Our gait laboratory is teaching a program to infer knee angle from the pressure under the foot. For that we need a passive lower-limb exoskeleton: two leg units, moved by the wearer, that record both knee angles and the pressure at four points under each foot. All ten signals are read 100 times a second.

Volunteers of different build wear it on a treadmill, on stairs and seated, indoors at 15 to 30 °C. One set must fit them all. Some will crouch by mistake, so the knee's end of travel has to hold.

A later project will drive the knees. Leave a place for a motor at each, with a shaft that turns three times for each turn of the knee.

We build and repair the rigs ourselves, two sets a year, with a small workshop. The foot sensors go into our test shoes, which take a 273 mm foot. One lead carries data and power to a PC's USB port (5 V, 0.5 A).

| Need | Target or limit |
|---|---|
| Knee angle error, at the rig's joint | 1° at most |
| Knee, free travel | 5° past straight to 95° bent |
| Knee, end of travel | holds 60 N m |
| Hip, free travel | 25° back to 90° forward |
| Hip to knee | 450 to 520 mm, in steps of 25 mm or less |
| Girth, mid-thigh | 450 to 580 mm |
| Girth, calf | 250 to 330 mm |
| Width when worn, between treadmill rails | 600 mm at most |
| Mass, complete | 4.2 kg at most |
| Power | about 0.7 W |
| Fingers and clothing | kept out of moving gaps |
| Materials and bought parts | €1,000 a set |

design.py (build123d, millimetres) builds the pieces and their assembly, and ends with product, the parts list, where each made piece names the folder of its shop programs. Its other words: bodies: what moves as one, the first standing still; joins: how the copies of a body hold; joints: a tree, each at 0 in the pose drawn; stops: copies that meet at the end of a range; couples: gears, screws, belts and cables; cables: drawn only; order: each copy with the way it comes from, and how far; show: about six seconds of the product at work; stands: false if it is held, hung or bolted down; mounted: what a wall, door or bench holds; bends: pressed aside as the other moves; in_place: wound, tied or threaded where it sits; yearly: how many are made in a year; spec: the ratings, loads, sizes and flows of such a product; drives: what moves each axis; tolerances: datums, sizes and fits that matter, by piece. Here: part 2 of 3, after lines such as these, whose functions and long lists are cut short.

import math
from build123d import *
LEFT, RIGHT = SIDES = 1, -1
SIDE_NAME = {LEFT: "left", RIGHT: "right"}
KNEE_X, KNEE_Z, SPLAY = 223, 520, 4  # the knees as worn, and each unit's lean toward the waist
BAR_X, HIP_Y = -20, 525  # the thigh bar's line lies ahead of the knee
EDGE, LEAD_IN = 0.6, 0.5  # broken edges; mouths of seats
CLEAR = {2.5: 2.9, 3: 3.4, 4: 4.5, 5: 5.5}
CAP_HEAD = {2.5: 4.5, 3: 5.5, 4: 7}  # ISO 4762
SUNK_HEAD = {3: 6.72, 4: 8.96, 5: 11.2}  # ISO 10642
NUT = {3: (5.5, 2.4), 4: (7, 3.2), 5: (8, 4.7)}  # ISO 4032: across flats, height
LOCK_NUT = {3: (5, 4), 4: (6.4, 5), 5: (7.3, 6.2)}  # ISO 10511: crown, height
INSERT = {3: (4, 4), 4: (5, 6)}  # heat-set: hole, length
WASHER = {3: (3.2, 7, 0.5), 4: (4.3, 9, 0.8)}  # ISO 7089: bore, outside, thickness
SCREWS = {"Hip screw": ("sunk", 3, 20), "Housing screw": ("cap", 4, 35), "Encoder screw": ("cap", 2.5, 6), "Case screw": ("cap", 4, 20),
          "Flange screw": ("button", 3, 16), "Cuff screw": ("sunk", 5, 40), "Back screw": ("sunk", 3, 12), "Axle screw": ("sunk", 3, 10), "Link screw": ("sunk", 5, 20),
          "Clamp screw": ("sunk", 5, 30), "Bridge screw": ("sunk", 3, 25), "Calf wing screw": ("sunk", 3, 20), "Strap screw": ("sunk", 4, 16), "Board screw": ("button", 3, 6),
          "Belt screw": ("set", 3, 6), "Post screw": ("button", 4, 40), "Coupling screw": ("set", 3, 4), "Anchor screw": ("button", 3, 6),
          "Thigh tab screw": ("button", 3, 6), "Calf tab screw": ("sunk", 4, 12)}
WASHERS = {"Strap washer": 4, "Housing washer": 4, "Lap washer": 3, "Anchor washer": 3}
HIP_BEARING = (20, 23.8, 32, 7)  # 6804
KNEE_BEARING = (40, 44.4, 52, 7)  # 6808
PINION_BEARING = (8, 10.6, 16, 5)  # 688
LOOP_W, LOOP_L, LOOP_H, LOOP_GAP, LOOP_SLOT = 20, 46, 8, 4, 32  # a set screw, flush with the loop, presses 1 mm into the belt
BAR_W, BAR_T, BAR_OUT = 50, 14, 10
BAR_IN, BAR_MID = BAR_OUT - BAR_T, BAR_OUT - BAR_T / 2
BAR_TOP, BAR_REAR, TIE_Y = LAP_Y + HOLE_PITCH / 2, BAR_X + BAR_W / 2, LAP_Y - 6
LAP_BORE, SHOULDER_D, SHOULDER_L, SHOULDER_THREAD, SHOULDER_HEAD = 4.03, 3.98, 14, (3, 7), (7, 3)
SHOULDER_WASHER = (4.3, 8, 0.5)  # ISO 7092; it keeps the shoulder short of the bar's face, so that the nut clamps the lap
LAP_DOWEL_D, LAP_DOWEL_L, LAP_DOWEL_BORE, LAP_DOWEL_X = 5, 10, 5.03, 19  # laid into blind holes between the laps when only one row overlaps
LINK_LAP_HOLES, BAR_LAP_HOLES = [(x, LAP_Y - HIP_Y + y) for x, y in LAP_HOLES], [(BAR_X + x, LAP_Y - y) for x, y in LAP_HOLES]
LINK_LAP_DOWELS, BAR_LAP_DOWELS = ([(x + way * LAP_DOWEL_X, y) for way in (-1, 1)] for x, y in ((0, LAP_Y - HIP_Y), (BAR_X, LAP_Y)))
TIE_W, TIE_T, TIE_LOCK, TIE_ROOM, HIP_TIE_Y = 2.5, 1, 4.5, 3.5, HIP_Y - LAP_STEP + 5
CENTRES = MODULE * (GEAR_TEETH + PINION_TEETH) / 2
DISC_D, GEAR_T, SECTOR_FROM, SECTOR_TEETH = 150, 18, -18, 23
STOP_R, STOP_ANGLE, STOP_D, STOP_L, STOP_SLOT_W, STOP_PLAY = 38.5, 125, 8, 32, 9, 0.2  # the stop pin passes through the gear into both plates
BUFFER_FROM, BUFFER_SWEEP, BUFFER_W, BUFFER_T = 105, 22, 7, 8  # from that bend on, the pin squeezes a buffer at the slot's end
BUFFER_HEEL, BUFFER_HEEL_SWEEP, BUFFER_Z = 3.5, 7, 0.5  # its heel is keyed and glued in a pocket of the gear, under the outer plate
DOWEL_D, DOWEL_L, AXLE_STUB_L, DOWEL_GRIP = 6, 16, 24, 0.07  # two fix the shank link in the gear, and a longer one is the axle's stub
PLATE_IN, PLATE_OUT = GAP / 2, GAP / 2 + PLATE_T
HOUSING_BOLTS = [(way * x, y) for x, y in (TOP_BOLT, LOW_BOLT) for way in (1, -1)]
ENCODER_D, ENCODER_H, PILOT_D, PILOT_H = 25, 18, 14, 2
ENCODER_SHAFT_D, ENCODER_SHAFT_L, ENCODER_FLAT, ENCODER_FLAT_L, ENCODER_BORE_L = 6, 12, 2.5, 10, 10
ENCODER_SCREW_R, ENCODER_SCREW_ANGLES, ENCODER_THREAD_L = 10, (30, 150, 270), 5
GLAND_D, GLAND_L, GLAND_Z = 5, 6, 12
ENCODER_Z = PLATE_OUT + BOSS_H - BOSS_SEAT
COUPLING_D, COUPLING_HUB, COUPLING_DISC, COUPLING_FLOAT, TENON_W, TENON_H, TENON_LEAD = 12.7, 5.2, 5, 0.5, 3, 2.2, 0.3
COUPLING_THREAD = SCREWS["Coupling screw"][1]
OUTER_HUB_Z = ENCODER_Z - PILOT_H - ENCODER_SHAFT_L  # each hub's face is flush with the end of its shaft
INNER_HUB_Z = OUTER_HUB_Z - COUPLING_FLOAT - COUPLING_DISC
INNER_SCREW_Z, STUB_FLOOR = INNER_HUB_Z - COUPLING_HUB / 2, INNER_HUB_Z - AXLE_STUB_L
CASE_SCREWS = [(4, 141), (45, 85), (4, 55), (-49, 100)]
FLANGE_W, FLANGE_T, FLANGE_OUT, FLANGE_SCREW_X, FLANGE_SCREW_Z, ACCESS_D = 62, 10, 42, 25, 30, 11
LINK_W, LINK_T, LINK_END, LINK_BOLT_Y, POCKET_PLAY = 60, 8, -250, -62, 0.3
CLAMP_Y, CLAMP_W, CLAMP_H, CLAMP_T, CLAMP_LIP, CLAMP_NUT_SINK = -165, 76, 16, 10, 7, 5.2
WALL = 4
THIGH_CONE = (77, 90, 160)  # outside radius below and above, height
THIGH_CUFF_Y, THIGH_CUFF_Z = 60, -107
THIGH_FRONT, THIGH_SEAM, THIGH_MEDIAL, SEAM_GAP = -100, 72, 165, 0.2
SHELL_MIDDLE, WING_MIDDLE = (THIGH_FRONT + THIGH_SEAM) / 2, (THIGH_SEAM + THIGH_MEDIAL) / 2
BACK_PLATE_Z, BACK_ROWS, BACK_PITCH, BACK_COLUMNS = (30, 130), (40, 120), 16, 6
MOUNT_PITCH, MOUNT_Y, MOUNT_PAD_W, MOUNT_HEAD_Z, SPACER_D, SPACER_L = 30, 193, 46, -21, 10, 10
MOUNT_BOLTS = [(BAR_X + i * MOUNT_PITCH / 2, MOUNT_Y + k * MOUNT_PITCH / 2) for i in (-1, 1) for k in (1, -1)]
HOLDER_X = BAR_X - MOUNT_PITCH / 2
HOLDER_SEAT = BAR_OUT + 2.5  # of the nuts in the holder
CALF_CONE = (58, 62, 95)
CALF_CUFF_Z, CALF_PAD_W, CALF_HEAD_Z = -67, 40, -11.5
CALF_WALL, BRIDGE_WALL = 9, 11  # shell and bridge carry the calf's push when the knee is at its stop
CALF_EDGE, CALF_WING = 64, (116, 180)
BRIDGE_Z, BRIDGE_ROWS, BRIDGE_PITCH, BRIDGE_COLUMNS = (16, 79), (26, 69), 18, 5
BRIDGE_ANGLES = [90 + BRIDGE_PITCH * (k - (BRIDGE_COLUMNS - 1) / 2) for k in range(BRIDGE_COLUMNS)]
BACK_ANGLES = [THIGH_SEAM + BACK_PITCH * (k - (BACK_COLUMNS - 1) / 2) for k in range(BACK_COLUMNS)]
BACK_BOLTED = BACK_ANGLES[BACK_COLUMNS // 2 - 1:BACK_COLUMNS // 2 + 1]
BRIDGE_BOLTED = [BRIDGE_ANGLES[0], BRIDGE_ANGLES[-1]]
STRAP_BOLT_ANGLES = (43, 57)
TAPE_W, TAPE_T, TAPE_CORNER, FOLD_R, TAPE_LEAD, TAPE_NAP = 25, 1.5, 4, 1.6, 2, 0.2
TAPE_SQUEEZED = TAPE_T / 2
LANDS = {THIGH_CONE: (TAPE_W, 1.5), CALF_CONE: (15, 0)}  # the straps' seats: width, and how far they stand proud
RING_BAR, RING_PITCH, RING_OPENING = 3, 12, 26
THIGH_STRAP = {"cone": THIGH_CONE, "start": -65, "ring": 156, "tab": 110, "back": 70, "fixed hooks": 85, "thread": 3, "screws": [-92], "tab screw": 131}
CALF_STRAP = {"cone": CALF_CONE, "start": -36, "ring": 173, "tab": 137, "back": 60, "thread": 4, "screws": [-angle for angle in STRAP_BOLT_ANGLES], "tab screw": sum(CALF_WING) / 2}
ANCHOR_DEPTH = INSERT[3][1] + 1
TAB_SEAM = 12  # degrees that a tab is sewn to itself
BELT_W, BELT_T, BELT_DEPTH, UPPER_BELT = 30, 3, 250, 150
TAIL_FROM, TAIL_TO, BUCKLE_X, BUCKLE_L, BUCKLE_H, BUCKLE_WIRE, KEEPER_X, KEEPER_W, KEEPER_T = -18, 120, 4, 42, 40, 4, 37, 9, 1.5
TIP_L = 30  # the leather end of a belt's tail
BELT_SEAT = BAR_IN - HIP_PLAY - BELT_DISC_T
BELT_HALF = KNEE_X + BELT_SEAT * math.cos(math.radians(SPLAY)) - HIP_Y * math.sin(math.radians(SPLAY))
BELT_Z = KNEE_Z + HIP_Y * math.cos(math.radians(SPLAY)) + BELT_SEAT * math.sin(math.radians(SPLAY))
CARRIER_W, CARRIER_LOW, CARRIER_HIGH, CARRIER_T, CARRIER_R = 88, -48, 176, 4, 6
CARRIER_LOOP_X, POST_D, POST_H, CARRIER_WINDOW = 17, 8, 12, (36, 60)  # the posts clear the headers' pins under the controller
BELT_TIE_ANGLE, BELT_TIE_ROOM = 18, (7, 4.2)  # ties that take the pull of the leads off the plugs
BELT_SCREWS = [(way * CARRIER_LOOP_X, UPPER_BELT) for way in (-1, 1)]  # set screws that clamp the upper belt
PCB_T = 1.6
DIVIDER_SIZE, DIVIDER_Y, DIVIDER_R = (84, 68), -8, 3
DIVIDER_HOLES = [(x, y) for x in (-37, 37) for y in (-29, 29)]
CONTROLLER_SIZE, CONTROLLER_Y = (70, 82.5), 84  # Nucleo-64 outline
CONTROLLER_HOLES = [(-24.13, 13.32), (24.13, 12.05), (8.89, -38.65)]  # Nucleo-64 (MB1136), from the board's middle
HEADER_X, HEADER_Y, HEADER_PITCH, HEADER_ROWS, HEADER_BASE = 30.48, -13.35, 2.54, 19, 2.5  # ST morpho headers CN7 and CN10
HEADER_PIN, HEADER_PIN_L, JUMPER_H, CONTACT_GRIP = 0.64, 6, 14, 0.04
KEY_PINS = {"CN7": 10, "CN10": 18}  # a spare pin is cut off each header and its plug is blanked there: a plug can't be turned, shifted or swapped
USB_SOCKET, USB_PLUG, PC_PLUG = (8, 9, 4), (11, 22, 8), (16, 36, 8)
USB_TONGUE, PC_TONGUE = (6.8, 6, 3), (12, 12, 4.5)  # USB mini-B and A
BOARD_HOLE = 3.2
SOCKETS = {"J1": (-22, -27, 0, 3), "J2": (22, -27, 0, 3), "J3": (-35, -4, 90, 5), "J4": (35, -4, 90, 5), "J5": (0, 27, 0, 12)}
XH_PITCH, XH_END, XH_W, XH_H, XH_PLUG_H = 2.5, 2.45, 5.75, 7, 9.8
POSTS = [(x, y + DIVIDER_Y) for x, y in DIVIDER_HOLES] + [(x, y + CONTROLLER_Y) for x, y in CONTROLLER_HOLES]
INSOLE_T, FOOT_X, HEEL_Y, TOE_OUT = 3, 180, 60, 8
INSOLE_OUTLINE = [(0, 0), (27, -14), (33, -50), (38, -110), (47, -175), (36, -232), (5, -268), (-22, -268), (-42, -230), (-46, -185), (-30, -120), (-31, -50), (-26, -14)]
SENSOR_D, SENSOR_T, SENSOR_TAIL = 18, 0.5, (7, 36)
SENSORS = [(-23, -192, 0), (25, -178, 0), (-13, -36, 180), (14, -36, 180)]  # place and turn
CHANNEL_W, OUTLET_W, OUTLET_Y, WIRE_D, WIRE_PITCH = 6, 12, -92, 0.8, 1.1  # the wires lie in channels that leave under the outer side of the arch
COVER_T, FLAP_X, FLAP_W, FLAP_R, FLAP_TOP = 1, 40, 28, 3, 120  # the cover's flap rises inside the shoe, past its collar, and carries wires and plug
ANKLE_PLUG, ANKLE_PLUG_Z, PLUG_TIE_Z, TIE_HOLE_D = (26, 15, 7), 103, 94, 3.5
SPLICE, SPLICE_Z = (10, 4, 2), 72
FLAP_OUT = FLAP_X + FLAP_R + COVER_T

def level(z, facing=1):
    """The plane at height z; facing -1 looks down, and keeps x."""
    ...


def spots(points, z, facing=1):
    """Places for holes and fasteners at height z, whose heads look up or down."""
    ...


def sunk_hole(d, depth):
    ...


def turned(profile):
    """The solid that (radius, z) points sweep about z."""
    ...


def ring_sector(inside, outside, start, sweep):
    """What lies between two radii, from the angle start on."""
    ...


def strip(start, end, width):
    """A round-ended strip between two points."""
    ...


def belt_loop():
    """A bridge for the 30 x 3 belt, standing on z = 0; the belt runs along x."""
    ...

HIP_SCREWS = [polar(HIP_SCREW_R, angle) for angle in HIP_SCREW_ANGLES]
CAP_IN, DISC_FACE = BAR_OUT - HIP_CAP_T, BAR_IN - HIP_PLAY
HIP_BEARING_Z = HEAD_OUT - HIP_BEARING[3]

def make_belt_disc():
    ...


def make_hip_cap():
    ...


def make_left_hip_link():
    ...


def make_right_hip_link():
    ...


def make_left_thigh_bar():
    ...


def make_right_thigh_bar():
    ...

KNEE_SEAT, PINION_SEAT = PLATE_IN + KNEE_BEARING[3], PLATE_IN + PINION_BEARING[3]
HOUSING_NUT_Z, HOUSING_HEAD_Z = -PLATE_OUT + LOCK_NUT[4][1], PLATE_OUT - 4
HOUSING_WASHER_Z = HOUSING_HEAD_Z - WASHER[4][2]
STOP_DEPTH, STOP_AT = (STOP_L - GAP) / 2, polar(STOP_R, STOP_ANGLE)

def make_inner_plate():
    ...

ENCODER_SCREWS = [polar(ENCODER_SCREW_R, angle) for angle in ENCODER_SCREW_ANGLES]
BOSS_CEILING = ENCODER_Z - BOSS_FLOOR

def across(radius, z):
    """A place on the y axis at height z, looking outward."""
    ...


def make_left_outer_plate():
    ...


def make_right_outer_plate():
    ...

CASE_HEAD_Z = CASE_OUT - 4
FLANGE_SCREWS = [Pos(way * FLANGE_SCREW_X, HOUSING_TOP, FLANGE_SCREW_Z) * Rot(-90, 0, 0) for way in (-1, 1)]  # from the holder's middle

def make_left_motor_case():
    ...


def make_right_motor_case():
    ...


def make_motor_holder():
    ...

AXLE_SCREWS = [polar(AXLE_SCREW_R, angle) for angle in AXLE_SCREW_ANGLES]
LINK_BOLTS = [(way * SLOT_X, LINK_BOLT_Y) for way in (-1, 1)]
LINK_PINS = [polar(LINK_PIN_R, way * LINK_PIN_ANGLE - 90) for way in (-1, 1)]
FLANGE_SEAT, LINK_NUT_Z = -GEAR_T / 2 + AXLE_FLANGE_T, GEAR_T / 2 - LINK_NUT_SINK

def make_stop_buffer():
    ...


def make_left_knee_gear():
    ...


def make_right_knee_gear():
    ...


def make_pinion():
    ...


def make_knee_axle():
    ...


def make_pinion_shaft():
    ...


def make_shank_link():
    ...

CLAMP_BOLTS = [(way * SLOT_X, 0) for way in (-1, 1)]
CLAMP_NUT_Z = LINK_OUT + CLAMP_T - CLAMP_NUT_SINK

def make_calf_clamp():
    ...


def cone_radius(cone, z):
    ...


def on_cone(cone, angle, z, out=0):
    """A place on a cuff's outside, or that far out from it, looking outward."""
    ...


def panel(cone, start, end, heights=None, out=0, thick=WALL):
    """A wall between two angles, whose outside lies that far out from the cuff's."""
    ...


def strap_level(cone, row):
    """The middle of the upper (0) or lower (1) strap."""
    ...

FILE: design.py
def strap_seat(cone, row):
    return cone_radius(cone, strap_level(cone, row) + TAPE_W / 2) + LANDS[cone][1]


def strap_bolt(cone, angle, row, out=0):
    """A place on the line of a strap's screw, that far out from the strap's seat."""
    return Rot(0, 0, angle) * Pos(strap_seat(cone, row) + out, 0, strap_level(cone, row)) * Rot(0, 90, 0)


def strap_lands(cone, start, end):
    """Upright seats under both straps."""
    width, proud = LANDS[cone]
    with BuildPart() as lands:
        with BuildSketch(Plane.XZ.rotated((0, 0, start))):
            for row, (z, top) in enumerate(((cone[2] - width, cone[2]), (0, width + 2 * proud))):
                seat = strap_seat(cone, row)
                Polygon((cone_radius(cone, z) - 1, z), (seat, z), (seat, top - row * (2 + proud)), (cone_radius(cone, top) - 1, top), align=None)
        revolve(axis=Axis.Z, revolution_arc=end - start)
    return lands.part


def mount_pad(cone, face, width, low):
    """A flat seat on a shell's outside, from the height low to the top."""
    with BuildPart() as pad:
        with Locations((face, 0, low)):
            Box(face / 2, width, cone[2] - low, align=(Align.MAX, Align.CENTER, Align.MIN))
        Cone(cone[0] - WALL / 2, cone[1] - WALL / 2, cone[2], align=(Align.CENTER, Align.CENTER, Align.MIN), mode=Mode.SUBTRACT)
    return pad.part


def inside(cone, angles, rows, thick=WALL):
    """Places for screws whose heads lie flush in a cuff's inside."""
    return [on_cone(cone, angle, z, -thick) * Rot(180, 0, 0) for angle in angles for z in rows]


def make_thigh_shell(side):
    with BuildPart() as shell:
        add(panel(THIGH_CONE, THIGH_FRONT, THIGH_SEAM - SEAM_GAP))
        add(strap_lands(THIGH_CONE, THIGH_FRONT, THIGH_STRAP["start"]))
        add(mount_pad(THIGH_CONE, BAR_IN - SPACER_L - THIGH_CUFF_Z, MOUNT_PAD_W, MOUNT_Y - THIGH_CUFF_Y - MOUNT_PAD_W / 2))
        with Locations(*[Pos(MOUNT_HEAD_Z - THIGH_CUFF_Z, x - BAR_X, y - THIGH_CUFF_Y) * Rot(0, -90, 0) for x, y in MOUNT_BOLTS]):
            sunk_hole(5, 3 * WALL)
        with Locations(*inside(THIGH_CONE, BACK_BOLTED[:1], BACK_ROWS)):
            sunk_hole(3, 2 * WALL)
        with Locations(*[strap_bolt(THIGH_CONE, angle, row) for angle in THIGH_STRAP["screws"] for row in (0, 1)]):
            Hole(INSERT[3][0] / 2, ANCHOR_DEPTH)
        add(shell.part, rotation=(0, 0, -SHELL_MIDDLE), mode=Mode.REPLACE)  # its middle lies on x
        if side == RIGHT:
            mirror(about=Plane.XZ, mode=Mode.REPLACE)
    return shell.part


def make_left_thigh_shell():
    return make_thigh_shell(LEFT)


def make_right_thigh_shell():
    return make_thigh_shell(RIGHT)


def make_thigh_wing(side):
    with BuildPart() as wing:
        add(panel(THIGH_CONE, THIGH_SEAM + SEAM_GAP, THIGH_MEDIAL))
        add(strap_lands(THIGH_CONE, THIGH_STRAP["tab"], THIGH_MEDIAL))
        with Locations(*inside(THIGH_CONE, BACK_BOLTED[1:], BACK_ROWS)):
            sunk_hole(3, 2 * WALL)
        with Locations(*[strap_bolt(THIGH_CONE, THIGH_STRAP["tab screw"], row) for row in (0, 1)]):
            Hole(INSERT[3][0] / 2, ANCHOR_DEPTH)
        add(wing.part, rotation=(0, 0, -WING_MIDDLE), mode=Mode.REPLACE)  # its middle lies on x
        if side == RIGHT:
            mirror(about=Plane.XZ, mode=Mode.REPLACE)
    return wing.part


def make_left_thigh_wing():
    return make_thigh_wing(LEFT)


def make_right_thigh_wing():
    return make_thigh_wing(RIGHT)


def make_thigh_back_plate():
    half = BACK_PITCH * BACK_COLUMNS / 2
    with BuildPart() as plate:
        add(panel(THIGH_CONE, -half, half, BACK_PLATE_Z, WALL))
        with Locations(*[on_cone(THIGH_CONE, angle - THIGH_SEAM, z, WALL) for angle in BACK_ANGLES for z in BACK_ROWS]):
            Hole(CLEAR[3] / 2, 2 * WALL)
    return plate.part


def make_calf_shell():
    with BuildPart() as shell:
        add(panel(CALF_CONE, -CALF_EDGE, CALF_EDGE, thick=CALF_WALL))
        add(strap_lands(CALF_CONE, -CALF_EDGE, CALF_STRAP["start"]))
        add(strap_lands(CALF_CONE, -CALF_STRAP["start"], CALF_EDGE))
        add(mount_pad(CALF_CONE, -LINK_T / 2 - CALF_CUFF_Z, CALF_PAD_W, 0))
        with Locations(*[Pos(CALF_HEAD_Z - CALF_CUFF_Z, x, CLAMP_Y - LINK_END) * Rot(0, -90, 0) for x, y in CLAMP_BOLTS]):
            sunk_hole(5, 3 * WALL)
        with Locations(*inside(CALF_CONE, (-BRIDGE_BOLTED[0], BRIDGE_BOLTED[0]), BRIDGE_ROWS, CALF_WALL)):
            sunk_hole(3, 2 * CALF_WALL)
        with Locations(*[strap_bolt(CALF_CONE, way * angle, row, -CALF_WALL) * Rot(180, 0, 0) for way in (-1, 1) for angle in STRAP_BOLT_ANGLES for row in (0, 1)]):
            sunk_hole(4, 2 * CALF_WALL)
    return shell.part


def make_calf_wing():
    half = (CALF_WING[1] - CALF_WING[0]) / 2
    bolt, corner = sum(CALF_WING) / 2 - BRIDGE_BOLTED[1], half - (CALF_EDGE - STRAP_BOLT_ANGLES[1])
    with BuildPart() as wing:
        add(panel(CALF_CONE, -half, half))
        add(strap_lands(CALF_CONE, -half, half))
        with Locations(*inside(CALF_CONE, (-bolt, bolt), BRIDGE_ROWS)):
            sunk_hole(3, 2 * WALL)
        # For the tabs: in the middle, or in the free corners when the wing is set further under the bridge
        with Locations(*[strap_bolt(CALF_CONE, angle, row, -WALL) * Rot(180, 0, 0) for angle in (-corner, 0, corner) for row in (0, 1)]):
            sunk_hole(4, 2 * WALL)
    return wing.part


def make_calf_bridge():
    half = BRIDGE_PITCH * BRIDGE_COLUMNS / 2
    with BuildPart() as bridge:
        add(panel(CALF_CONE, -half, half, BRIDGE_Z, BRIDGE_WALL, BRIDGE_WALL))
        with Locations(*[on_cone(CALF_CONE, angle - 90, z, BRIDGE_WALL) for angle in BRIDGE_ANGLES for z in BRIDGE_ROWS]):
            Hole(CLEAR[3] / 2, 2 * BRIDGE_WALL)
    return bridge.part


# ---- Straps, drawn about their cuff's axis from angle 0 on

def ring_place(seat):
    """How far a ring's bars lie from the cuff's axis, and half the angle between them."""
    reach = math.hypot(seat + TAPE_T + FOLD_R, TAPE_LEAD)
    return reach, math.degrees(math.asin(RING_PITCH / 2 / reach))


def tape_path(strap, row, tab):
    """The middle line of a strap or tab: (radius, degrees to the left) for a curve, (length, 0) for a straight."""
    seat = strap_seat(strap["cone"], row)
    reach, half = ring_place(seat)
    lead = math.degrees(math.asin(TAPE_LEAD / reach))
    sweep = (strap["ring"] - strap["tab"] if tab else 360 + strap["start"] - strap["ring"]) - half - lead
    fold, back = FOLD_R + TAPE_T / 2, seat + 1.5 * TAPE_T + (TAPE_NAP if tab else TAPE_T)
    slope = math.degrees(math.acos((back - fold) / reach))
    return [(seat + TAPE_T / 2, sweep), (TAPE_LEAD, 0), (fold, lead - slope - 180), (reach * math.sin(math.radians(slope)), 0), (back, -(TAB_SEAM if tab else strap["back"]))]


def tape_screws(strap, tab):
    """The angles of a strap's or tab's screws, from its fixed end; a tab's goes through both of its layers."""
    return [strap["tab screw"] - strap["tab"]] if tab else [strap["start"] - angle for angle in strap["screws"]]


def free_end(strap, row, tab):
    """The angle at which a strap or tab ends, after its fold."""
    return sum(turn for size, turn in tape_path(strap, row, tab)) + 180


def make_tape(strap, row, tab):
    path = tape_path(strap, row, tab)
    with BuildPart() as tape:
        with BuildSketch():
            with BuildLine():
                ends = []
                for out in (-TAPE_T / 2, TAPE_T / 2):
                    at, heading = Vector(path[0][0] + out, 0), Vector(0, 1)
                    ends.append(at)
                    for size, turn in path:
                        run = JernArc(at, heading, size + math.copysign(1, turn) * out, turn) if turn else Line(at, at + heading * size)
                        at, heading = run @ 1, heading.rotate(Axis.Z, turn)
                    ends.append(at)
                Line(ends[0], ends[2])
                Line(ends[1], ends[3])
            make_face()
        extrude(amount=TAPE_W / 2, both=True)
        if not tab:
            fillet(tape.faces().sort_by_distance((path[0][0], 0, 0))[0].edges().filter_by(Axis.X), TAPE_CORNER)
        with Locations(*[Rot(0, 0, angle) * Pos(path[0][0], 0, 0) * Rot(0, 90, 0) for angle in tape_screws(strap, tab)]):
            Hole(CLEAR[strap["thread"]] / 2, 2 * TAPE_T)
    return tape.part


def make_upper_thigh_strap():
    return make_tape(THIGH_STRAP, 0, False)


def make_lower_thigh_strap():
    return make_tape(THIGH_STRAP, 1, False)


def make_upper_calf_strap():
    return make_tape(CALF_STRAP, 0, False)


def make_lower_calf_strap():
    return make_tape(CALF_STRAP, 1, False)


def make_upper_thigh_tab():
    return make_tape(THIGH_STRAP, 0, True)


def make_lower_thigh_tab():
    return make_tape(THIGH_STRAP, 1, True)


def make_upper_calf_tab():
    return make_tape(CALF_STRAP, 0, True)


def make_lower_calf_tab():
    return make_tape(CALF_STRAP, 1, True)


def hook_span(strap, row):
    """The angle at which a hook tape starts, from its strap's fixed end, and the degrees that it covers."""
    return (0, strap["fixed hooks"]) if "fixed hooks" in strap else (free_end(strap, row, False), strap["back"])


def make_hook_tape(strap, row):
    loop = strap_seat(strap["cone"], row) + TAPE_T
    with BuildPart() as hooks:
        with BuildSketch():
            add(ring_sector(loop, loop + TAPE_T, 0, hook_span(strap, row)[1]))
        extrude(amount=TAPE_W / 2, both=True)
        if "fixed hooks" in strap:  # it shares the strap's corners and its screw
            fillet(hooks.faces().filter_by(Plane.XZ).sort_by(Axis.Y)[0].edges().filter_by(Axis.X), TAPE_CORNER)
            with Locations(*[Rot(0, 0, angle) * Pos(loop, 0, 0) * Rot(0, 90, 0) for angle in tape_screws(strap, False)]):
                Hole(CLEAR[strap["thread"]] / 2, 2 * TAPE_T)
    return hooks.part


def make_upper_thigh_hook_tape():
    return make_hook_tape(THIGH_STRAP, 0)


def make_lower_thigh_hook_tape():
    return make_hook_tape(THIGH_STRAP, 1)


def make_upper_calf_hook_tape():
    return make_hook_tape(CALF_STRAP, 0)


def make_lower_calf_hook_tape():
    return make_hook_tape(CALF_STRAP, 1)


def wire_frame(width, height, corner, wire):
    """A closed rectangle of round section, in the XY plane."""
    with BuildPart() as frame:
        with BuildSketch(Plane.XZ):
            with Locations((width / 2, 0)):
                Circle(wire / 2)
        with BuildSketch(mode=Mode.PRIVATE) as middle:
            RectangleRounded(width, height, corner)
        sweep(path=middle.wire())
    return frame.part


def make_strap_ring():
    return wire_frame(RING_PITCH, RING_OPENING + RING_BAR, 2, RING_BAR)


# ---- Belts, carrier, boards and insoles

def belt_body(out):
    """All within the belt's outer face, grown by out; its flanks lean with the leg units."""
    with BuildPart() as body:
        for way in (-1, 1):
            with BuildSketch(level(way * BELT_W / 2)):
                SlotOverall(2 * (BELT_HALF + out) - way * BELT_W * math.tan(math.radians(SPLAY)), BELT_DEPTH + 2 * out)
        loft(ruled=True)
    return body.part


def make_belt():
    with BuildPart() as belt:
        add(belt_body(0))
        add(belt_body(-BELT_T), mode=Mode.SUBTRACT)
        with BuildPart():  # the tail
            add(belt_body(BELT_T))
            add(belt_body(-BELT_T / 2), mode=Mode.SUBTRACT)
            with Locations((TAIL_FROM, 0, 0)):
                Box(TAIL_TO - TAIL_FROM, BELT_DEPTH, BELT_W, align=(Align.MIN, Align.MAX, Align.CENTER), mode=Mode.INTERSECT)
    return belt.part


def make_belt_tip():
    with BuildPart() as tip:
        add(belt_body(BELT_T))
        add(belt_body(0), mode=Mode.SUBTRACT)
        with BuildSketch(Plane.XZ):
            with Locations((TAIL_TO, 0)):
                Polygon((0, -BELT_W / 2), (TIP_L / 2, -0.4 * BELT_W), (TIP_L, -2), (TIP_L, 2), (TIP_L / 2, 0.4 * BELT_W), (0, BELT_W / 2), align=None)
        extrude(amount=BELT_DEPTH, mode=Mode.INTERSECT)
    return tip.part


def make_buckle():
    with BuildPart() as buckle:
        add(wire_frame(BUCKLE_L - BUCKLE_WIRE, BUCKLE_H - BUCKLE_WIRE, 9, BUCKLE_WIRE))
        with Locations((0, 0, 0.6)):  # the prong
            Cylinder(BUCKLE_WIRE / 2 - 0.5, BUCKLE_L - BUCKLE_WIRE, rotation=(0, 90, 0))
    return buckle.part


def make_belt_keeper():
    with BuildPart() as keeper:
        with BuildSketch(Plane.YZ):
            RectangleRounded(2 * (BELT_T + KEEPER_T), BELT_W + 2 * KEEPER_T, KEEPER_T)
            Rectangle(2 * BELT_T, BELT_W, mode=Mode.SUBTRACT)
        extrude(amount=KEEPER_W / 2, both=True)
    return keeper.part


def make_back_carrier():
    with BuildPart() as carrier:
        with BuildSketch():
            with Locations((0, CARRIER_LOW)):
                RectangleRounded(CARRIER_W, CARRIER_HIGH - CARRIER_LOW, CARRIER_R, align=(Align.CENTER, Align.MIN))
            with Locations((0, CONTROLLER_Y)):  # a window under the controller
                RectangleRounded(*CARRIER_WINDOW, CARRIER_R, mode=Mode.SUBTRACT)
        extrude(amount=-CARRIER_T)
        chamfer(carrier.edges().group_by(Axis.Z)[0], 2 * EDGE)
        with Locations((0, UPPER_BELT / 2, 0)), GridLocations(2 * CARRIER_LOOP_X, UPPER_BELT, 2, 2):
            add(belt_loop())
        with Locations(*spots(BELT_SCREWS, LOOP_H)):
            Hole(INSERT[3][0] / 2, LOOP_H - LOOP_GAP)
        with BuildSketch():
            with Locations(*POSTS):
                Circle(POST_D / 2)
        extrude(amount=POST_H)
        with Locations(*spots(POSTS, POST_H)):
            Hole(INSERT[3][0] / 2, 2 * INSERT[3][1])
    return carrier.part


def make_divider_board():
    with BuildPart() as board:
        with BuildSketch():
            RectangleRounded(*DIVIDER_SIZE, DIVIDER_R)
            with Locations(*DIVIDER_HOLES):
                Circle(BOARD_HOLE / 2, mode=Mode.SUBTRACT)
        extrude(amount=PCB_T)
    return board.part


STANDING = (Align.CENTER, Align.CENTER, Align.MIN)
HANGING = (Align.CENTER, Align.CENTER, Align.MAX)


def make_socket(ways):
    length = (ways - 1) * XH_PITCH + 2 * XH_END
    with BuildPart() as socket:
        Box(length, XH_W, XH_H, align=STANDING)
        Box(length - 1.6, XH_W - 1.6, XH_PLUG_H, align=STANDING)
        with Locations((0, XH_W / 2, XH_H / 2)), GridLocations((ways - 1) * XH_PITCH, 0, 2, 1):
            Box(1.5, 1.2, XH_H, align=STANDING, mode=Mode.SUBTRACT)
    return socket.part


def make_controller():
    top = CONTROLLER_SIZE[1] / 2
    with BuildPart() as board:
        with BuildSketch():
            RectangleRounded(*CONTROLLER_SIZE, 1.5)
            with Locations(*CONTROLLER_HOLES):
                Circle(BOARD_HOLE / 2, mode=Mode.SUBTRACT)
        extrude(amount=PCB_T)
        with Locations((0, -14, PCB_T), (0, 24, PCB_T)):  # the microcontroller, and the one of the serial port
            Box(10, 10, 1.5, align=STANDING)
        with Locations((-9, 6, PCB_T), (9, 6, PCB_T)):  # start and reset buttons
            Box(6, 6, 3, align=STANDING)
            Cylinder(2, 6, align=STANDING)
        with Locations((0, top, PCB_T + USB_SOCKET[2] / 2)):  # USB mini-B
            Box(*USB_SOCKET, align=(Align.CENTER, Align.MAX, Align.CENTER))
            Box(USB_TONGUE[0] - CONTACT_GRIP, *USB_TONGUE[1:], align=(Align.CENTER, Align.MAX, Align.CENTER), mode=Mode.SUBTRACT)
    return board.part


def header_pins(header):
    """Where a header's pins stand, without the one that keys it; 1 and 2 lie toward the USB socket, the odd ones on the left."""
    return [((k % 2 - 0.5) * HEADER_PITCH, ((HEADER_ROWS - 1) / 2 - k // 2) * HEADER_PITCH) for k in range(2 * HEADER_ROWS) if k + 1 != KEY_PINS[header]]


def make_controller_header(header):
    with BuildPart() as pins:
        Box(2 * HEADER_PITCH, HEADER_ROWS * HEADER_PITCH, HEADER_BASE, align=STANDING)
        with Locations(*spots(header_pins(header), HEADER_BASE)):
            Box(HEADER_PIN, HEADER_PIN, HEADER_PIN_L, align=STANDING)
    return pins.part


def make_jumper_plug(header):
    with BuildPart() as plug:
        Box(2 * HEADER_PITCH, HEADER_ROWS * HEADER_PITCH, JUMPER_H, align=STANDING)
        with Locations(*spots(header_pins(header), 0)):
            Box(HEADER_PIN - CONTACT_GRIP, HEADER_PIN - CONTACT_GRIP, HEADER_PIN_L + 1, align=STANDING, mode=Mode.SUBTRACT)
    return plug.part


def make_usb_plug(size, tongue):
    with BuildPart() as plug:
        Box(*size, align=(Align.CENTER, Align.MIN, Align.CENTER))
        fillet(plug.edges().filter_by(Axis.Y), 2)
        Box(*tongue, align=(Align.CENTER, Align.MAX, Align.CENTER))
    return plug.part


def make_ankle_plug():
    with BuildPart() as plug:
        Box(*ANKLE_PLUG, align=STANDING)
        with Locations((0, 0, ANKLE_PLUG[2])):  # its latch
            Box(12, 4, 2, align=STANDING)
    return plug.part


def make_splice():
    with BuildPart() as splice:
        Box(*SPLICE, align=STANDING)
        fillet(splice.edges().filter_by(Axis.X), SPLICE[2] / 4)
    return splice.part


def sole():
    with BuildSketch() as outline:
        with BuildLine():
            Spline(*INSOLE_OUTLINE, periodic=True)
        make_face()
    return outline.sketch


def wire_way(x, y, turn):
    """Where a sensor's tail ends, and where its channel joins the outlet."""
    return Vector(x, y) + Vector(0, SENSOR_TAIL[1]).rotate(Axis.Z, turn), Vector(max(x, 0), OUTLET_Y)


def make_insole():
    with BuildPart() as insole:
        with BuildSketch():
            add(sole())
            for sensor in SENSORS:
                add(strip(*wire_way(*sensor), CHANNEL_W), mode=Mode.SUBTRACT)
            add(strip((0, OUTLET_Y), (FLAP_OUT, OUTLET_Y), OUTLET_W), mode=Mode.SUBTRACT)
        extrude(amount=INSOLE_T / 2, both=True)
    return insole.part


def cover_outline(reach):
    """The sole, and its flap out to x = reach."""
    with BuildSketch() as outline:
        add(sole())
        with Locations((0, OUTLET_Y)):
            Rectangle(reach, FLAP_W, align=(Align.MIN, Align.CENTER))
    return outline.sketch


TIE_HOLES = [OUTLET_Y + way * (ANKLE_PLUG[1] + TIE_T) / 2 for way in (-1, 1)]


def make_insole_cover(side):
    bend = COVER_T + FLAP_R
    with BuildPart() as cover:
        with BuildSketch():
            add(cover_outline(FLAP_X))
        extrude(amount=COVER_T)
        with BuildSketch(Plane.XZ.offset(-OUTLET_Y)):  # the flap
            with Locations((FLAP_X, bend)):
                add(ring_sector(FLAP_R, bend, -90, 90))
            with Locations((FLAP_OUT, bend)):
                Rectangle(COVER_T, FLAP_TOP - bend, align=(Align.MAX, Align.MIN))
        extrude(amount=FLAP_W / 2, both=True)
        with Locations(*[Pos(FLAP_OUT, y, PLUG_TIE_Z) * Rot(0, 90, 0) for y in TIE_HOLES]):
            Hole(TIE_HOLE_D / 2, COVER_T)
        if side == RIGHT:
            mirror(about=Plane.YZ, mode=Mode.REPLACE)
    return cover.part


def make_left_insole_cover():
    return make_insole_cover(LEFT)


def make_right_insole_cover():
    return make_insole_cover(RIGHT)


def make_force_sensor():
    with BuildPart() as sensor:
        with BuildSketch():
            Circle(SENSOR_D / 2)
            Rectangle(*SENSOR_TAIL, align=(Align.CENTER, Align.MIN))
        extrude(amount=SENSOR_T)
    return sensor.part


# ---- Encoder and standard parts

def make_encoder():
    with BuildPart() as body:
        Cylinder(ENCODER_D / 2, ENCODER_H, align=STANDING)
        chamfer(body.edges().sort_by(Axis.Z)[-1], 1)
        Cylinder(PILOT_D / 2, PILOT_H, align=HANGING)
        with Locations((0, 0, GLAND_Z)):
            Cylinder(GLAND_D / 2, ENCODER_D / 2 + GLAND_L, rotation=(-90, 0, 0), align=STANDING)
        with Locations((0, 0, -PILOT_H)):
            Hole(ENCODER_SHAFT_D / 2 + 0.05, ENCODER_BORE_L)
        with Locations(*spots(ENCODER_SCREWS, 0)):
            Hole(2.5 / 2, ENCODER_THREAD_L)
    return body.part

def make_encoder_shaft():
    tip = -PILOT_H - ENCODER_SHAFT_L
    with BuildPart() as shaft:
        with Locations((0, 0, tip)):
            Cylinder(ENCODER_SHAFT_D / 2, ENCODER_SHAFT_L + ENCODER_BORE_L - 0.1, align=STANDING)
        chamfer(shaft.edges().sort_by(Axis.Z)[0], 0.4)
        with Locations((0, ENCODER_FLAT, tip)):
            Box(ENCODER_SHAFT_D, ENCODER_SHAFT_D, ENCODER_FLAT_L, align=(Align.CENTER, Align.MIN, Align.MIN), mode=Mode.SUBTRACT)
    return shaft.part


def make_coupling():
    """One hub: its face lies at z = 0, its tenon along x and its screw toward +y."""
    with BuildPart() as hub:
        with BuildSketch(Plane.YZ) as tenon:
            Rectangle(TENON_W, TENON_H, align=(Align.CENTER, Align.MIN))
            chamfer(tenon.vertices().group_by(Axis.Y)[-1], TENON_LEAD)
        extrude(amount=COUPLING_D, both=True)
        Cylinder(COUPLING_D / 2, TENON_H, align=STANDING, mode=Mode.INTERSECT)
        Cylinder(COUPLING_D / 2, COUPLING_HUB, align=HANGING)
        Hole(ENCODER_SHAFT_D / 2)
        chamfer(hub.edges().group_by(Axis.Z)[0], TENON_LEAD)
        with Locations(across(COUPLING_D / 2, -COUPLING_HUB / 2)):
            Hole(COUPLING_THREAD / 2, COUPLING_D / 2)
    return hub.part


def make_coupling_disc():
    with BuildPart() as disc:
        Cylinder(COUPLING_D / 2, COUPLING_DISC, align=STANDING)
        Box(TENON_W, 2 * COUPLING_D, TENON_H, align=STANDING, mode=Mode.SUBTRACT)
        with Locations((0, 0, COUPLING_DISC)):
            Box(2 * COUPLING_D, TENON_W, TENON_H, align=HANGING, mode=Mode.SUBTRACT)
    return disc.part


def make_sleeve(bore, outside, length):
    with BuildPart() as sleeve:
        Cylinder(outside / 2, length, align=STANDING)
        Hole(bore / 2)
    return sleeve.part


def make_inner_ring(bearing):
    return make_sleeve(bearing[0], bearing[1], bearing[3])


def make_outer_ring(bearing):
    return make_sleeve(bearing[1] + 0.4, bearing[2], bearing[3])


def make_insert(d):
    return turned([(d / 2, 0), (d / 2, -INSERT[d][1]), (INSERT[d][0] / 2, -INSERT[d][1]), (INSERT[d][0] / 2, 0)])


def make_dowel(d, length):
    return turned([(0, 0), (d / 2 - 0.5, 0), (d / 2, 0.5), (d / 2, length - 0.5), (d / 2 - 0.5, length), (0, length)])


def make_nut(d):
    with BuildPart() as nut:
        with BuildSketch():
            RegularPolygon(NUT[d][0] / 2, 6, major_radius=False)
            Circle(d / 2, mode=Mode.SUBTRACT)
        extrude(amount=NUT[d][1])
    return nut.part


def make_lock_nut(d):
    crown, height = LOCK_NUT[d]
    with BuildPart() as nut:
        add(make_nut(d))
        Cylinder(crown / 2, height, align=STANDING)
        Hole(d / 2)
    return nut.part


def make_tie(width, thickness, over_leads):
    """A cable tie round a bar that runs along y; over_leads is its way from the +x face to the +z face."""
    with BuildPart() as tie:
        with BuildSketch(Plane.XZ) as band:
            Polygon((-width / 2, -thickness / 2), (width / 2, -thickness / 2), *over_leads, (-width / 2, thickness / 2), align=None)
            opening = band.face()
            offset(amount=TIE_T)
            add(opening, mode=Mode.SUBTRACT)
        extrude(amount=TIE_W / 2, both=True)
        with Locations((-width / 2 - TIE_T / 2, 0, 0)):  # its lock
            Box(TIE_LOCK, TIE_LOCK, TIE_LOCK, align=(Align.MAX, Align.CENTER, Align.CENTER))
    return tie.part


def make_cable_tie():
    return make_tie(BAR_W, BAR_T, [(BAR_W / 2 + TIE_ROOM, -2), (BAR_W / 2 + TIE_ROOM, BAR_T / 2)])


def make_belt_tie():
    return make_tie(BELT_W, BELT_T, [(BELT_W / 2, BELT_T / 2), *[(way * BELT_TIE_ROOM[0] / 2, BELT_T / 2 + BELT_TIE_ROOM[1]) for way in (1, -1)]])


def make_plug_tie():
    width, thickness = ANKLE_PLUG[1], ANKLE_PLUG[2] + COVER_T
    return make_tie(width, thickness, [(width / 2, thickness / 2)])


def make_screw(kind, d, length):
    """A socket screw: "cap" (ISO 4762), "sunk" (ISO 10642), "button" (ISO 7380) or "set" (ISO 4026)."""
    if kind == "set":
        head = [(d / 2, 0)]
    elif kind == "sunk":
        head = [(d / 2, (d - SUNK_HEAD[d]) / 2), (SUNK_HEAD[d] / 2, 0)]
    elif kind == "cap":
        head = [(d / 2, 0), (CAP_HEAD[d] / 2, 0), (CAP_HEAD[d] / 2, 0.9 * d), (CAP_HEAD[d] / 2 - 0.1 * d, d)]
    else:
        head = [(d / 2, 0), (0.95 * d, 0), (0.95 * d, 0.1 * d), (0.75 * d, 0.38 * d), (0.45 * d, 0.55 * d)]
    top = head[-1][1]
    with BuildPart() as screw:
        add(turned([(0, -length), (0.4 * d, -length), (d / 2, 0.1 * d - length), *head, (0, top)]))
        with BuildSketch(level(top)):
            RegularPolygon((0.25 if kind == "set" else 0.32) * d, 6, major_radius=False)
        extrude(amount=-0.4 * d, mode=Mode.SUBTRACT)
    return screw.part


def make_shoulder_screw():
    (d, thread), (head_d, head_h) = SHOULDER_THREAD, SHOULDER_HEAD
    tip = -SHOULDER_L - thread
    with BuildPart() as screw:
        add(turned([(0, tip), (0.4 * d, tip), (d / 2, tip + 0.1 * d), (d / 2, -SHOULDER_L), (SHOULDER_D / 2 - 0.3, -SHOULDER_L), (SHOULDER_D / 2, 0.3 - SHOULDER_L),
                    (SHOULDER_D / 2, 0), (head_d / 2, 0), (head_d / 2, head_h - 0.5), (head_d / 2 - 0.5, head_h), (0, head_h)]))
        with BuildSketch(level(head_h)):
            RegularPolygon(1, 6, major_radius=False)
        extrude(amount=-head_h / 2, mode=Mode.SUBTRACT)
    return screw.part


# ---- Where the copies stand

def leg(side):
    lean = math.radians(SPLAY)
    return Plane((side * KNEE_X, 0, KNEE_Z), x_dir=(0, side, 0), z_dir=(side * math.cos(lean), 0, math.sin(lean))).location


def foot(side):
    return Pos(side * FOOT_X, HEEL_Y, 0) * Rot(0, 0, side * TOE_OUT)


def cuff_frame(x, y, z):
    return Plane((x, y, z), x_dir=(0, 0, 1), z_dir=(0, 1, 0)).location


WAIST_FRAME = Pos(0, BAR_X, BELT_Z)
CARRIER_FRAME = WAIST_FRAME * Plane((0, BELT_DEPTH / 2 - BELT_T, 0), x_dir=(-1, 0, 0), z_dir=(0, 1, 0)).location
DIVIDER_FRAME = CARRIER_FRAME * Pos(0, DIVIDER_Y, POST_H)
CONTROLLER_FRAME = CARRIER_FRAME * Pos(0, CONTROLLER_Y, POST_H)
USB_FRAME = CONTROLLER_FRAME * Pos(0, CONTROLLER_SIZE[1] / 2, PCB_T + USB_SOCKET[2] / 2)
PC_FRAME = Pos(0, 330, PC_PLUG[2] / 2) * Rot(0, 0, 180)


def leg_places(side):
    """Each piece's copies in one leg unit, by the body that carries them."""
    def at(points, z, facing=1):
        return spots([(side * x, y) for x, y in points], z, facing)

    def straps(name, frame, strap):
        found = {"Strap ring": []}
        for row, which in enumerate(("Upper", "Lower")):
            band = frame * Pos(0, 0, strap_level(strap["cone"], row)) * Rot(0 if side == LEFT else 180, 0, 0)
            reach, half = ring_place(strap_seat(strap["cone"], row))
            found[f"{which} {name} strap"] = [band * Rot(0, 0, strap["start"]) * Rot(180, 0, 0)]
            found[f"{which} {name} hook tape"] = [found[f"{which} {name} strap"][0] * Rot(0, 0, hook_span(strap, row)[0])]
            found[f"{which} {name} tab"] = [band * Rot(0, 0, strap["tab"])]
            found["Strap ring"].append(band * Rot(0, 0, strap["ring"]) * Pos(reach * math.cos(math.radians(half)), 0, 0) * Rot(90, 90, 0))
        return found

    def anchors(frame, strap, angles):
        return [frame * strap_bolt(strap["cone"], side * angle, row) for row in (0, 1) for angle in angles]

    def lifted(places, by):
        return [place * Pos(0, 0, by) for place in places]

    def bolts(frame, cone, angles, rows, walls, plate):
        screws = [frame * place for angle, wall in zip(angles, walls) for place in inside(cone, [side * angle], rows, wall)]
        return screws, [frame * on_cone(cone, side * angle, z, plate) for angle in angles for z in rows]

    hand, knee, hip = SIDE_NAME[side].capitalize(), Pos(), Pos(side * BAR_X, HIP_Y, 0)
    pinion, holder, clamp = Pos(0, CENTRES, 0), Pos(side * HOLDER_X, 0, 0), Pos(0, CLAMP_Y, 0)
    thigh, calf = cuff_frame(side * BAR_X, THIGH_CUFF_Y, THIGH_CUFF_Z), cuff_frame(0, LINK_END, CALF_CUFF_Z)
    loop = spots([(0, 0)], BELT_SEAT - LOOP_H, -1)
    knee_bearings = [Pos(0, 0, -KNEE_SEAT), Pos(0, 0, PLATE_IN)]
    pinion_bearings = [pinion * Pos(0, 0, -PINION_SEAT), pinion * Pos(0, 0, PLATE_IN)]
    back_screws, back_nuts = bolts(thigh, THIGH_CONE, BACK_BOLTED, BACK_ROWS, (WALL, WALL), WALL)
    bridge_screws, bridge_nuts = bolts(calf, CALF_CONE, BRIDGE_BOLTED, BRIDGE_ROWS, (CALF_WALL, WALL), BRIDGE_WALL)
    thigh_ends, thigh_tabs = anchors(thigh, THIGH_STRAP, THIGH_STRAP["screws"]), anchors(thigh, THIGH_STRAP, [THIGH_STRAP["tab screw"]])
    calf_ends, calf_tabs = anchors(calf, CALF_STRAP, CALF_STRAP["screws"]), anchors(calf, CALF_STRAP, [CALF_STRAP["tab screw"]])
    thigh_washers, calf_washers = lifted(thigh_ends + thigh_tabs, 2 * TAPE_SQUEEZED), lifted(calf_ends, TAPE_T) + lifted(calf_tabs, 2 * TAPE_T + TAPE_NAP)
    shoulder_washers, lap_washers = at(BAR_LAP_HOLES[:2], BAR_IN, -1), at(BAR_LAP_HOLES[:2], BAR_OUT)
    housing_washers = at(HOUSING_BOLTS[:2], HOUSING_WASHER_Z) + at(HOUSING_BOLTS[2:], PLATE_OUT)
    # The inner hub's screw bears on the stub, the outer one's on the encoder's flat, which lies toward the thigh when the knee is straight.
    hubs = [Pos(0, 0, INNER_HUB_Z) * Rot(0, 0, -90), Pos(0, 0, OUTER_HUB_Z) * Rot(0, 180, 0)]
    coupling_screws = [hub * across(tip + SCREWS["Coupling screw"][2], -COUPLING_HUB / 2) for hub, tip in zip(hubs, (DOWEL_D / 2, ENCODER_FLAT))]
    return {
        "waist": {
            "Belt disc": [hip], "Hip cap": [hip], "Hip bearing inner": [hip * Pos(0, 0, HIP_BEARING_Z)],
            "Hip insert": [hip * place for place in spots(HIP_SCREWS, DISC_FACE) + loop], "Hip screw": [hip * place for place in spots(HIP_SCREWS, BAR_OUT)],
            "Belt screw": [hip * place for place in loop]},
        "thigh": {
            f"{hand} hip link": [hip], "Hip bearing outer": [hip * Pos(0, 0, HIP_BEARING_Z)],
            "Lap dowel": at(BAR_LAP_DOWELS, BAR_MID + LAP_DOWEL_L / 2, -1), "Shoulder washer": shoulder_washers, "Lap screw": lifted(shoulder_washers, SHOULDER_WASHER[2]),
            "Lap washer": lap_washers, "Lap nut": lifted(lap_washers, WASHER[3][2]),
            "Cable tie": [Pos(side * BAR_X, y, BAR_MID) * Rot(0, 0, 0 if side == LEFT else 180) for y in (TIE_Y, HIP_TIE_Y)],
            f"{hand} thigh bar": [Rot(0, 0, 90)], "Inner plate": [knee], f"{hand} outer plate": [knee], "Stop pin": at([STOP_AT], -STOP_L / 2),
            "Knee bearing outer": knee_bearings, "Pinion bearing outer": pinion_bearings,
            "Housing washer": housing_washers, "Housing screw": lifted(housing_washers[:2], WASHER[4][2]), "Post screw": lifted(housing_washers[2:], WASHER[4][2]),
            "Housing nut": at(HOUSING_BOLTS, HOUSING_NUT_Z, -1),
            "Encoder": [Pos(0, 0, ENCODER_Z)], "Encoder screw": at(ENCODER_SCREWS, BOSS_CEILING, -1),
            f"{hand} motor case": [knee], "Case insert": at(CASE_SCREWS, PLATE_OUT), "Case screw": at(CASE_SCREWS, CASE_HEAD_Z),
            "Motor holder": [holder], "Flange insert": [holder * place for place in FLANGE_SCREWS], "Flange screw": [holder * place * Pos(0, 0, FLANGE_T) for place in FLANGE_SCREWS],
            f"{hand} thigh shell": [thigh * Rot(0, 0, side * SHELL_MIDDLE)], f"{hand} thigh wing": [thigh * Rot(0, 0, side * WING_MIDDLE)], "Thigh back plate": [thigh * Rot(0, 0, side * THIGH_SEAM)],
            "Back screw": back_screws, "Back nut": back_nuts, "Cuff screw": at(MOUNT_BOLTS, MOUNT_HEAD_Z, -1), "Cuff spacer": at(MOUNT_BOLTS, BAR_IN, -1),
            "Cuff nut": [place * Rot(0, 0, 30) for place in at(MOUNT_BOLTS[:2], HOLDER_SEAT) + at(MOUNT_BOLTS[2:], BAR_OUT)],
            "Anchor insert": thigh_ends + thigh_tabs, "Anchor washer": thigh_washers,
            "Anchor screw": lifted(thigh_washers[:2], WASHER[3][2]), "Thigh tab screw": lifted(thigh_washers[2:], WASHER[3][2]), **straps("thigh", thigh, THIGH_STRAP)},
        "shank": {
            f"{hand} knee gear": [knee], "Knee axle": [knee], "Knee bearing inner": knee_bearings, "Encoder shaft": [Pos(0, 0, ENCODER_Z)],
            "Axle insert": at(AXLE_SCREWS, FLANGE_SEAT, -1), "Axle screw": at(AXLE_SCREWS, -GEAR_T / 2, -1),
            "Axle stub": [Pos(0, 0, STUB_FLOOR)], "Encoder coupling": hubs, "Coupling disc": [Pos(0, 0, INNER_HUB_Z)], "Coupling screw": coupling_screws,
            "Stop buffer": [Pos(0, 0, BUFFER_Z + BUFFER_T / 2) * Rot(0, 0 if side == LEFT else 180, 0)],
            "Shank link": [knee], "Link dowel": at(LINK_PINS, -DOWEL_L / 2), "Link screw": at(LINK_BOLTS, -GEAR_T / 2, -1), "Link nut": at(LINK_BOLTS, LINK_NUT_Z)},
        "pinion": {"Pinion": [pinion], "Pinion shaft": [pinion], "Pinion bearing inner": pinion_bearings},
        "calf cuff": {
            "Calf shell": [calf], "Calf wing": [calf * Rot(0, 0, side * sum(CALF_WING) / 2)], "Calf bridge": [calf * Rot(0, 0, side * 90)],
            "Bridge screw": bridge_screws[:2], "Calf wing screw": bridge_screws[2:], "Bridge nut": bridge_nuts, "Calf clamp": [clamp],
            "Clamp screw": [clamp * place for place in at(CLAMP_BOLTS, CALF_HEAD_Z, -1)], "Clamp nut": [clamp * place for place in at(CLAMP_BOLTS, CLAMP_NUT_Z)],
            "Strap screw": [place * Rot(180, 0, 0) for place in lifted(calf_ends, -CALF_WALL)], "Calf tab screw": [place * Rot(180, 0, 0) for place in lifted(calf_tabs, -WALL)],
            "Strap washer": calf_washers, "Strap nut": lifted(calf_washers, WASHER[4][2]), **straps("calf", calf, CALF_STRAP)},
    }


def sensor_places(side):
    """The cover presses the sensors into the foam, flush with its top."""
    return [foot(side) * Pos(side * x, y, INSOLE_T - SENSOR_T) * Rot(0, 0, turn) for x, y, turn in SENSORS]


def socket_place(reference):
    x, y, turn, ways = SOCKETS[reference]
    return DIVIDER_FRAME * Pos(x, y, PCB_T) * Rot(0, 0, turn)


def flap_place(side, height):
    """On the outside of a cover's flap: x up, z outward."""
    return foot(side) * Plane((side * FLAP_OUT, OUTLET_Y, INSOLE_T + height), x_dir=(0, 0, 1), z_dir=(side, 0, 0)).location


def belt_tie_place(belt, side):
    """On the belt's rear curve: x up, z outward."""
    lean = SPLAY * math.sin(math.radians(BELT_TIE_ANGLE))
    curve = belt * Pos(side * (BELT_HALF - BELT_DEPTH / 2), 0, 0) * Rot(0, 0, -side * BELT_TIE_ANGLE)
    return curve * Plane((0, (BELT_DEPTH - BELT_T) / 2, 0), x_dir=(0, 0, 1), z_dir=(0, 1, 0)).location * Rot(0, lean, 0)


BELTS = [WAIST_FRAME, WAIST_FRAME * Pos(0, 0, UPPER_BELT)]
HEADERS = {header: CONTROLLER_FRAME * Pos(way * HEADER_X, HEADER_Y, PCB_T) for header, way in zip(KEY_PINS, (-1, 1))}
PLACES = {
    "Belt": BELTS, "Belt tip": BELTS[1:],
    "Buckle": [belt * Pos(BUCKLE_X, -BELT_DEPTH / 2 - BELT_T - BUCKLE_WIRE / 2, 0) * Rot(90, 0, 0) for belt in BELTS],
    "Belt keeper": [belt * Pos(KEEPER_X, -BELT_DEPTH / 2, 0) for belt in BELTS],
    "Belt tie": [belt_tie_place(BELTS[0], LEFT), belt_tie_place(BELTS[0], RIGHT), belt_tie_place(BELTS[1], LEFT)],
    "Back carrier": [CARRIER_FRAME], "Divider board": [DIVIDER_FRAME], "Controller": [CONTROLLER_FRAME],
    **{f"Controller header {header}": [place] for header, place in HEADERS.items()}, **{f"Jumper plug {header}": [place * Pos(0, 0, HEADER_BASE)] for header, place in HEADERS.items()},
    "USB plug": [USB_FRAME], "PC plug": [PC_FRAME],
    "Encoder socket": [socket_place("J1"), socket_place("J2")], "Insole socket": [socket_place("J3"), socket_place("J4")], "Loom socket": [socket_place("J5")],
    "Post insert": [CARRIER_FRAME * place for place in spots(POSTS, POST_H) + spots(BELT_SCREWS, LOOP_H)],
    "Board screw": [CARRIER_FRAME * place for place in spots(POSTS, POST_H + PCB_T)],
    "Belt screw": [CARRIER_FRAME * place for place in spots(BELT_SCREWS, LOOP_H)],
    "Insole": [foot(side) * Pos(0, 0, INSOLE_T / 2) * Rot(0, 0 if side == LEFT else 180, 0) for side in SIDES],
    "Force sensor": [place for side in SIDES for place in sensor_places(side)],
    **{f"{SIDE_NAME[side].capitalize()} insole cover": [foot(side) * Pos(0, 0, INSOLE_T)] for side in SIDES},
    "Ankle plug": [flap_place(side, ANKLE_PLUG_Z) for side in SIDES], "Supply splice": [flap_place(side, SPLICE_Z) for side in SIDES],
    "Plug tie": [flap_place(side, PLUG_TIE_Z) * Pos(0, 0, (ANKLE_PLUG[2] - COVER_T) / 2) * Rot(0, 0, side * 90) for side in SIDES],
}
BODIES, IN_LEG = {"waist": []}, {}
for side in SIDES:
    for body, pieces in leg_places(side).items():
        for piece, places in pieces.items():
            for place in places:
                PLACES.setdefault(piece, []).append(leg(side) * place)
                copy = f"{piece}-{len(PLACES[piece])}"
                BODIES.setdefault(body if body == "waist" else f"{SIDE_NAME[side]} {body}", []).append(copy)
                IN_LEG.setdefault((side, piece), []).append(copy)


def fitted(piece, shape):
    return [place * shape for place in PLACES[piece]]


if __name__ == "__main__":
    assembly = Compound(children=[
        *fitted("Belt disc", make_belt_disc()),  # Belt disc
        *fitted("Hip cap", make_hip_cap()),  # Hip cap
        *fitted("Left hip link", make_left_hip_link()),  # Left hip link
        *fitted("Right hip link", make_right_hip_link()),  # Right hip link
        *fitted("Left thigh bar", make_left_thigh_bar()),  # Left thigh bar
        *fitted("Right thigh bar", make_right_thigh_bar()),  # Right thigh bar
        *fitted("Inner plate", make_inner_plate()),  # Inner plate
        *fitted("Left outer plate", make_left_outer_plate()),  # Left outer plate
        *fitted("Right outer plate", make_right_outer_plate()),  # Right outer plate
        *fitted("Left motor case", make_left_motor_case()),  # Left motor case
        *fitted("Right motor case", make_right_motor_case()),  # Right motor case
        *fitted("Motor holder", make_motor_holder()),  # Motor holder
        *fitted("Left knee gear", make_left_knee_gear()),  # Left knee gear
        *fitted("Right knee gear", make_right_knee_gear()),  # Right knee gear
        *fitted("Stop buffer", make_stop_buffer()),  # Stop buffer
        *fitted("Knee axle", make_knee_axle()),  # Knee axle
        *fitted("Pinion", make_pinion()),  # Pinion
        *fitted("Pinion shaft", make_pinion_shaft()),  # Pinion shaft
        *fitted("Shank link", make_shank_link()),  # Shank link
        *fitted("Calf clamp", make_calf_clamp()),  # Calf clamp
        *fitted("Left thigh shell", make_left_thigh_shell()),  # Left thigh shell
        *fitted("Right thigh shell", make_right_thigh_shell()),  # Right thigh shell
        *fitted("Left thigh wing", make_left_thigh_wing()),  # Left thigh wing
        *fitted("Right thigh wing", make_right_thigh_wing()),  # Right thigh wing
        *fitted("Thigh back plate", make_thigh_back_plate()),  # Thigh back plate
        *fitted("Calf shell", make_calf_shell()),  # Calf shell
        *fitted("Calf wing", make_calf_wing()),  # Calf wing
        *fitted("Calf bridge", make_calf_bridge()),  # Calf bridge
        *fitted("Upper thigh strap", make_upper_thigh_strap()),  # Upper thigh strap
        *fitted("Lower thigh strap", make_lower_thigh_strap()),  # Lower thigh strap
        *fitted("Upper calf strap", make_upper_calf_strap()),  # Upper calf strap
        *fitted("Lower calf strap", make_lower_calf_strap()),  # Lower calf strap
        *fitted("Upper thigh hook tape", make_upper_thigh_hook_tape()),  # Upper thigh hook tape
        *fitted("Lower thigh hook tape", make_lower_thigh_hook_tape()),  # Lower thigh hook tape
        *fitted("Upper calf hook tape", make_upper_calf_hook_tape()),  # Upper calf hook tape
        *fitted("Lower calf hook tape", make_lower_calf_hook_tape()),  # Lower calf hook tape
        *fitted("Upper thigh tab", make_upper_thigh_tab()),  # Upper thigh tab
        *fitted("Lower thigh tab", make_lower_thigh_tab()),  # Lower thigh tab
        *fitted("Upper calf tab", make_upper_calf_tab()),  # Upper calf tab
        *fitted("Lower calf tab", make_lower_calf_tab()),  # Lower calf tab
        *fitted("Strap ring", make_strap_ring()),  # Strap ring
        *fitted("Belt", make_belt()),  # Belt
        *fitted("Belt tip", make_belt_tip()),  # Belt tip
        *fitted("Buckle", make_buckle()),  # Buckle
        *fitted("Belt keeper", make_belt_keeper()),  # Belt keeper
        *fitted("Back carrier", make_back_carrier()),  # Back carrier
        *fitted("Divider board", make_divider_board()),  # Divider board
        *fitted("Controller", make_controller()),  # Controller
        *fitted("Controller header CN7", make_controller_header("CN7")),  # Controller header CN7
        *fitted("Controller header CN10", make_controller_header("CN10")),  # Controller header CN10
        *fitted("Jumper plug CN7", make_jumper_plug("CN7")),  # Jumper plug CN7
        *fitted("Jumper plug CN10", make_jumper_plug("CN10")),  # Jumper plug CN10
        *fitted("Insole", make_insole()),  # Insole
        *fitted("Left insole cover", make_left_insole_cover()),  # Left insole cover
        *fitted("Right insole cover", make_right_insole_cover()),  # Right insole cover
        *fitted("Force sensor", make_force_sensor()),  # Force sensor
        *fitted("Supply splice", make_splice()),  # Supply splice
        *fitted("Ankle plug", make_ankle_plug()),  # Ankle plug
        *fitted("Encoder", make_encoder()),  # Encoder
        *fitted("Encoder shaft", make_encoder_shaft()),  # Encoder shaft
        *fitted("Encoder coupling", make_coupling()),  # Encoder coupling
        *fitted("Coupling disc", make_coupling_disc()),  # Coupling disc
        *fitted("USB plug", make_usb_plug(USB_PLUG, USB_TONGUE)),  # USB plug
        *fitted("PC plug", make_usb_plug(PC_PLUG, PC_TONGUE)),  # PC plug
        *fitted("Encoder socket", make_socket(3)),  # Encoder socket
        *fitted("Insole socket", make_socket(5)),  # Insole socket
        *fitted("Loom socket", make_socket(12)),  # Loom socket
        *fitted("Hip bearing inner", make_inner_ring(HIP_BEARING)),  # Hip bearing inner
        *fitted("Hip bearing outer", make_outer_ring(HIP_BEARING)),  # Hip bearing outer
        *fitted("Knee bearing inner", make_inner_ring(KNEE_BEARING)),  # Knee bearing inner
        *fitted("Knee bearing outer", make_outer_ring(KNEE_BEARING)),  # Knee bearing outer
        *fitted("Pinion bearing inner", make_inner_ring(PINION_BEARING)),  # Pinion bearing inner
        *fitted("Pinion bearing outer", make_outer_ring(PINION_BEARING)),  # Pinion bearing outer
        *fitted("Cable tie", make_cable_tie()),  # Cable tie
        *fitted("Belt tie", make_belt_tie()),  # Belt tie
        *fitted("Plug tie", make_plug_tie()),  # Plug tie
        *fitted("Stop pin", make_dowel(STOP_D, STOP_L)),  # Stop pin
        *fitted("Axle stub", make_dowel(DOWEL_D, AXLE_STUB_L)),  # Axle stub
        *fitted("Link dowel", make_dowel(DOWEL_D, DOWEL_L)),  # Link dowel
        *fitted("Lap dowel", make_dowel(LAP_DOWEL_D, LAP_DOWEL_L)),  # Lap dowel
        *fitted("Shoulder washer", make_sleeve(*SHOULDER_WASHER)),  # Shoulder washer
        *fitted("Cuff spacer", make_sleeve(5.3, SPACER_D, SPACER_L)),  # Cuff spacer
        *fitted("Strap washer", make_sleeve(*WASHER[WASHERS["Strap washer"]])),  # Strap washer
        *fitted("Housing washer", make_sleeve(*WASHER[WASHERS["Housing washer"]])),  # Housing washer
        *fitted("Lap washer", make_sleeve(*WASHER[WASHERS["Lap washer"]])),  # Lap washer
        *fitted("Anchor washer", make_sleeve(*WASHER[WASHERS["Anchor washer"]])),  # Anchor washer
        *fitted("Hip screw", make_screw(*SCREWS["Hip screw"])),  # Hip screw
        *fitted("Lap screw", make_shoulder_screw()),  # Lap screw
        *fitted("Housing screw", make_screw(*SCREWS["Housing screw"])),  # Housing screw
        *fitted("Encoder screw", make_screw(*SCREWS["Encoder screw"])),  # Encoder screw
        *fitted("Case screw", make_screw(*SCREWS["Case screw"])),  # Case screw
        *fitted("Flange screw", make_screw(*SCREWS["Flange screw"])),  # Flange screw
        *fitted("Cuff screw", make_screw(*SCREWS["Cuff screw"])),  # Cuff screw
        *fitted("Back screw", make_screw(*SCREWS["Back screw"])),  # Back screw
        *fitted("Axle screw", make_screw(*SCREWS["Axle screw"])),  # Axle screw
        *fitted("Link screw", make_screw(*SCREWS["Link screw"])),  # Link screw
        *fitted("Clamp screw", make_screw(*SCREWS["Clamp screw"])),  # Clamp screw
        *fitted("Bridge screw", make_screw(*SCREWS["Bridge screw"])),  # Bridge screw
        *fitted("Calf wing screw", make_screw(*SCREWS["Calf wing screw"])),  # Calf wing screw
        *fitted("Strap screw", make_screw(*SCREWS["Strap screw"])),  # Strap screw
        *fitted("Board screw", make_screw(*SCREWS["Board screw"])),  # Board screw
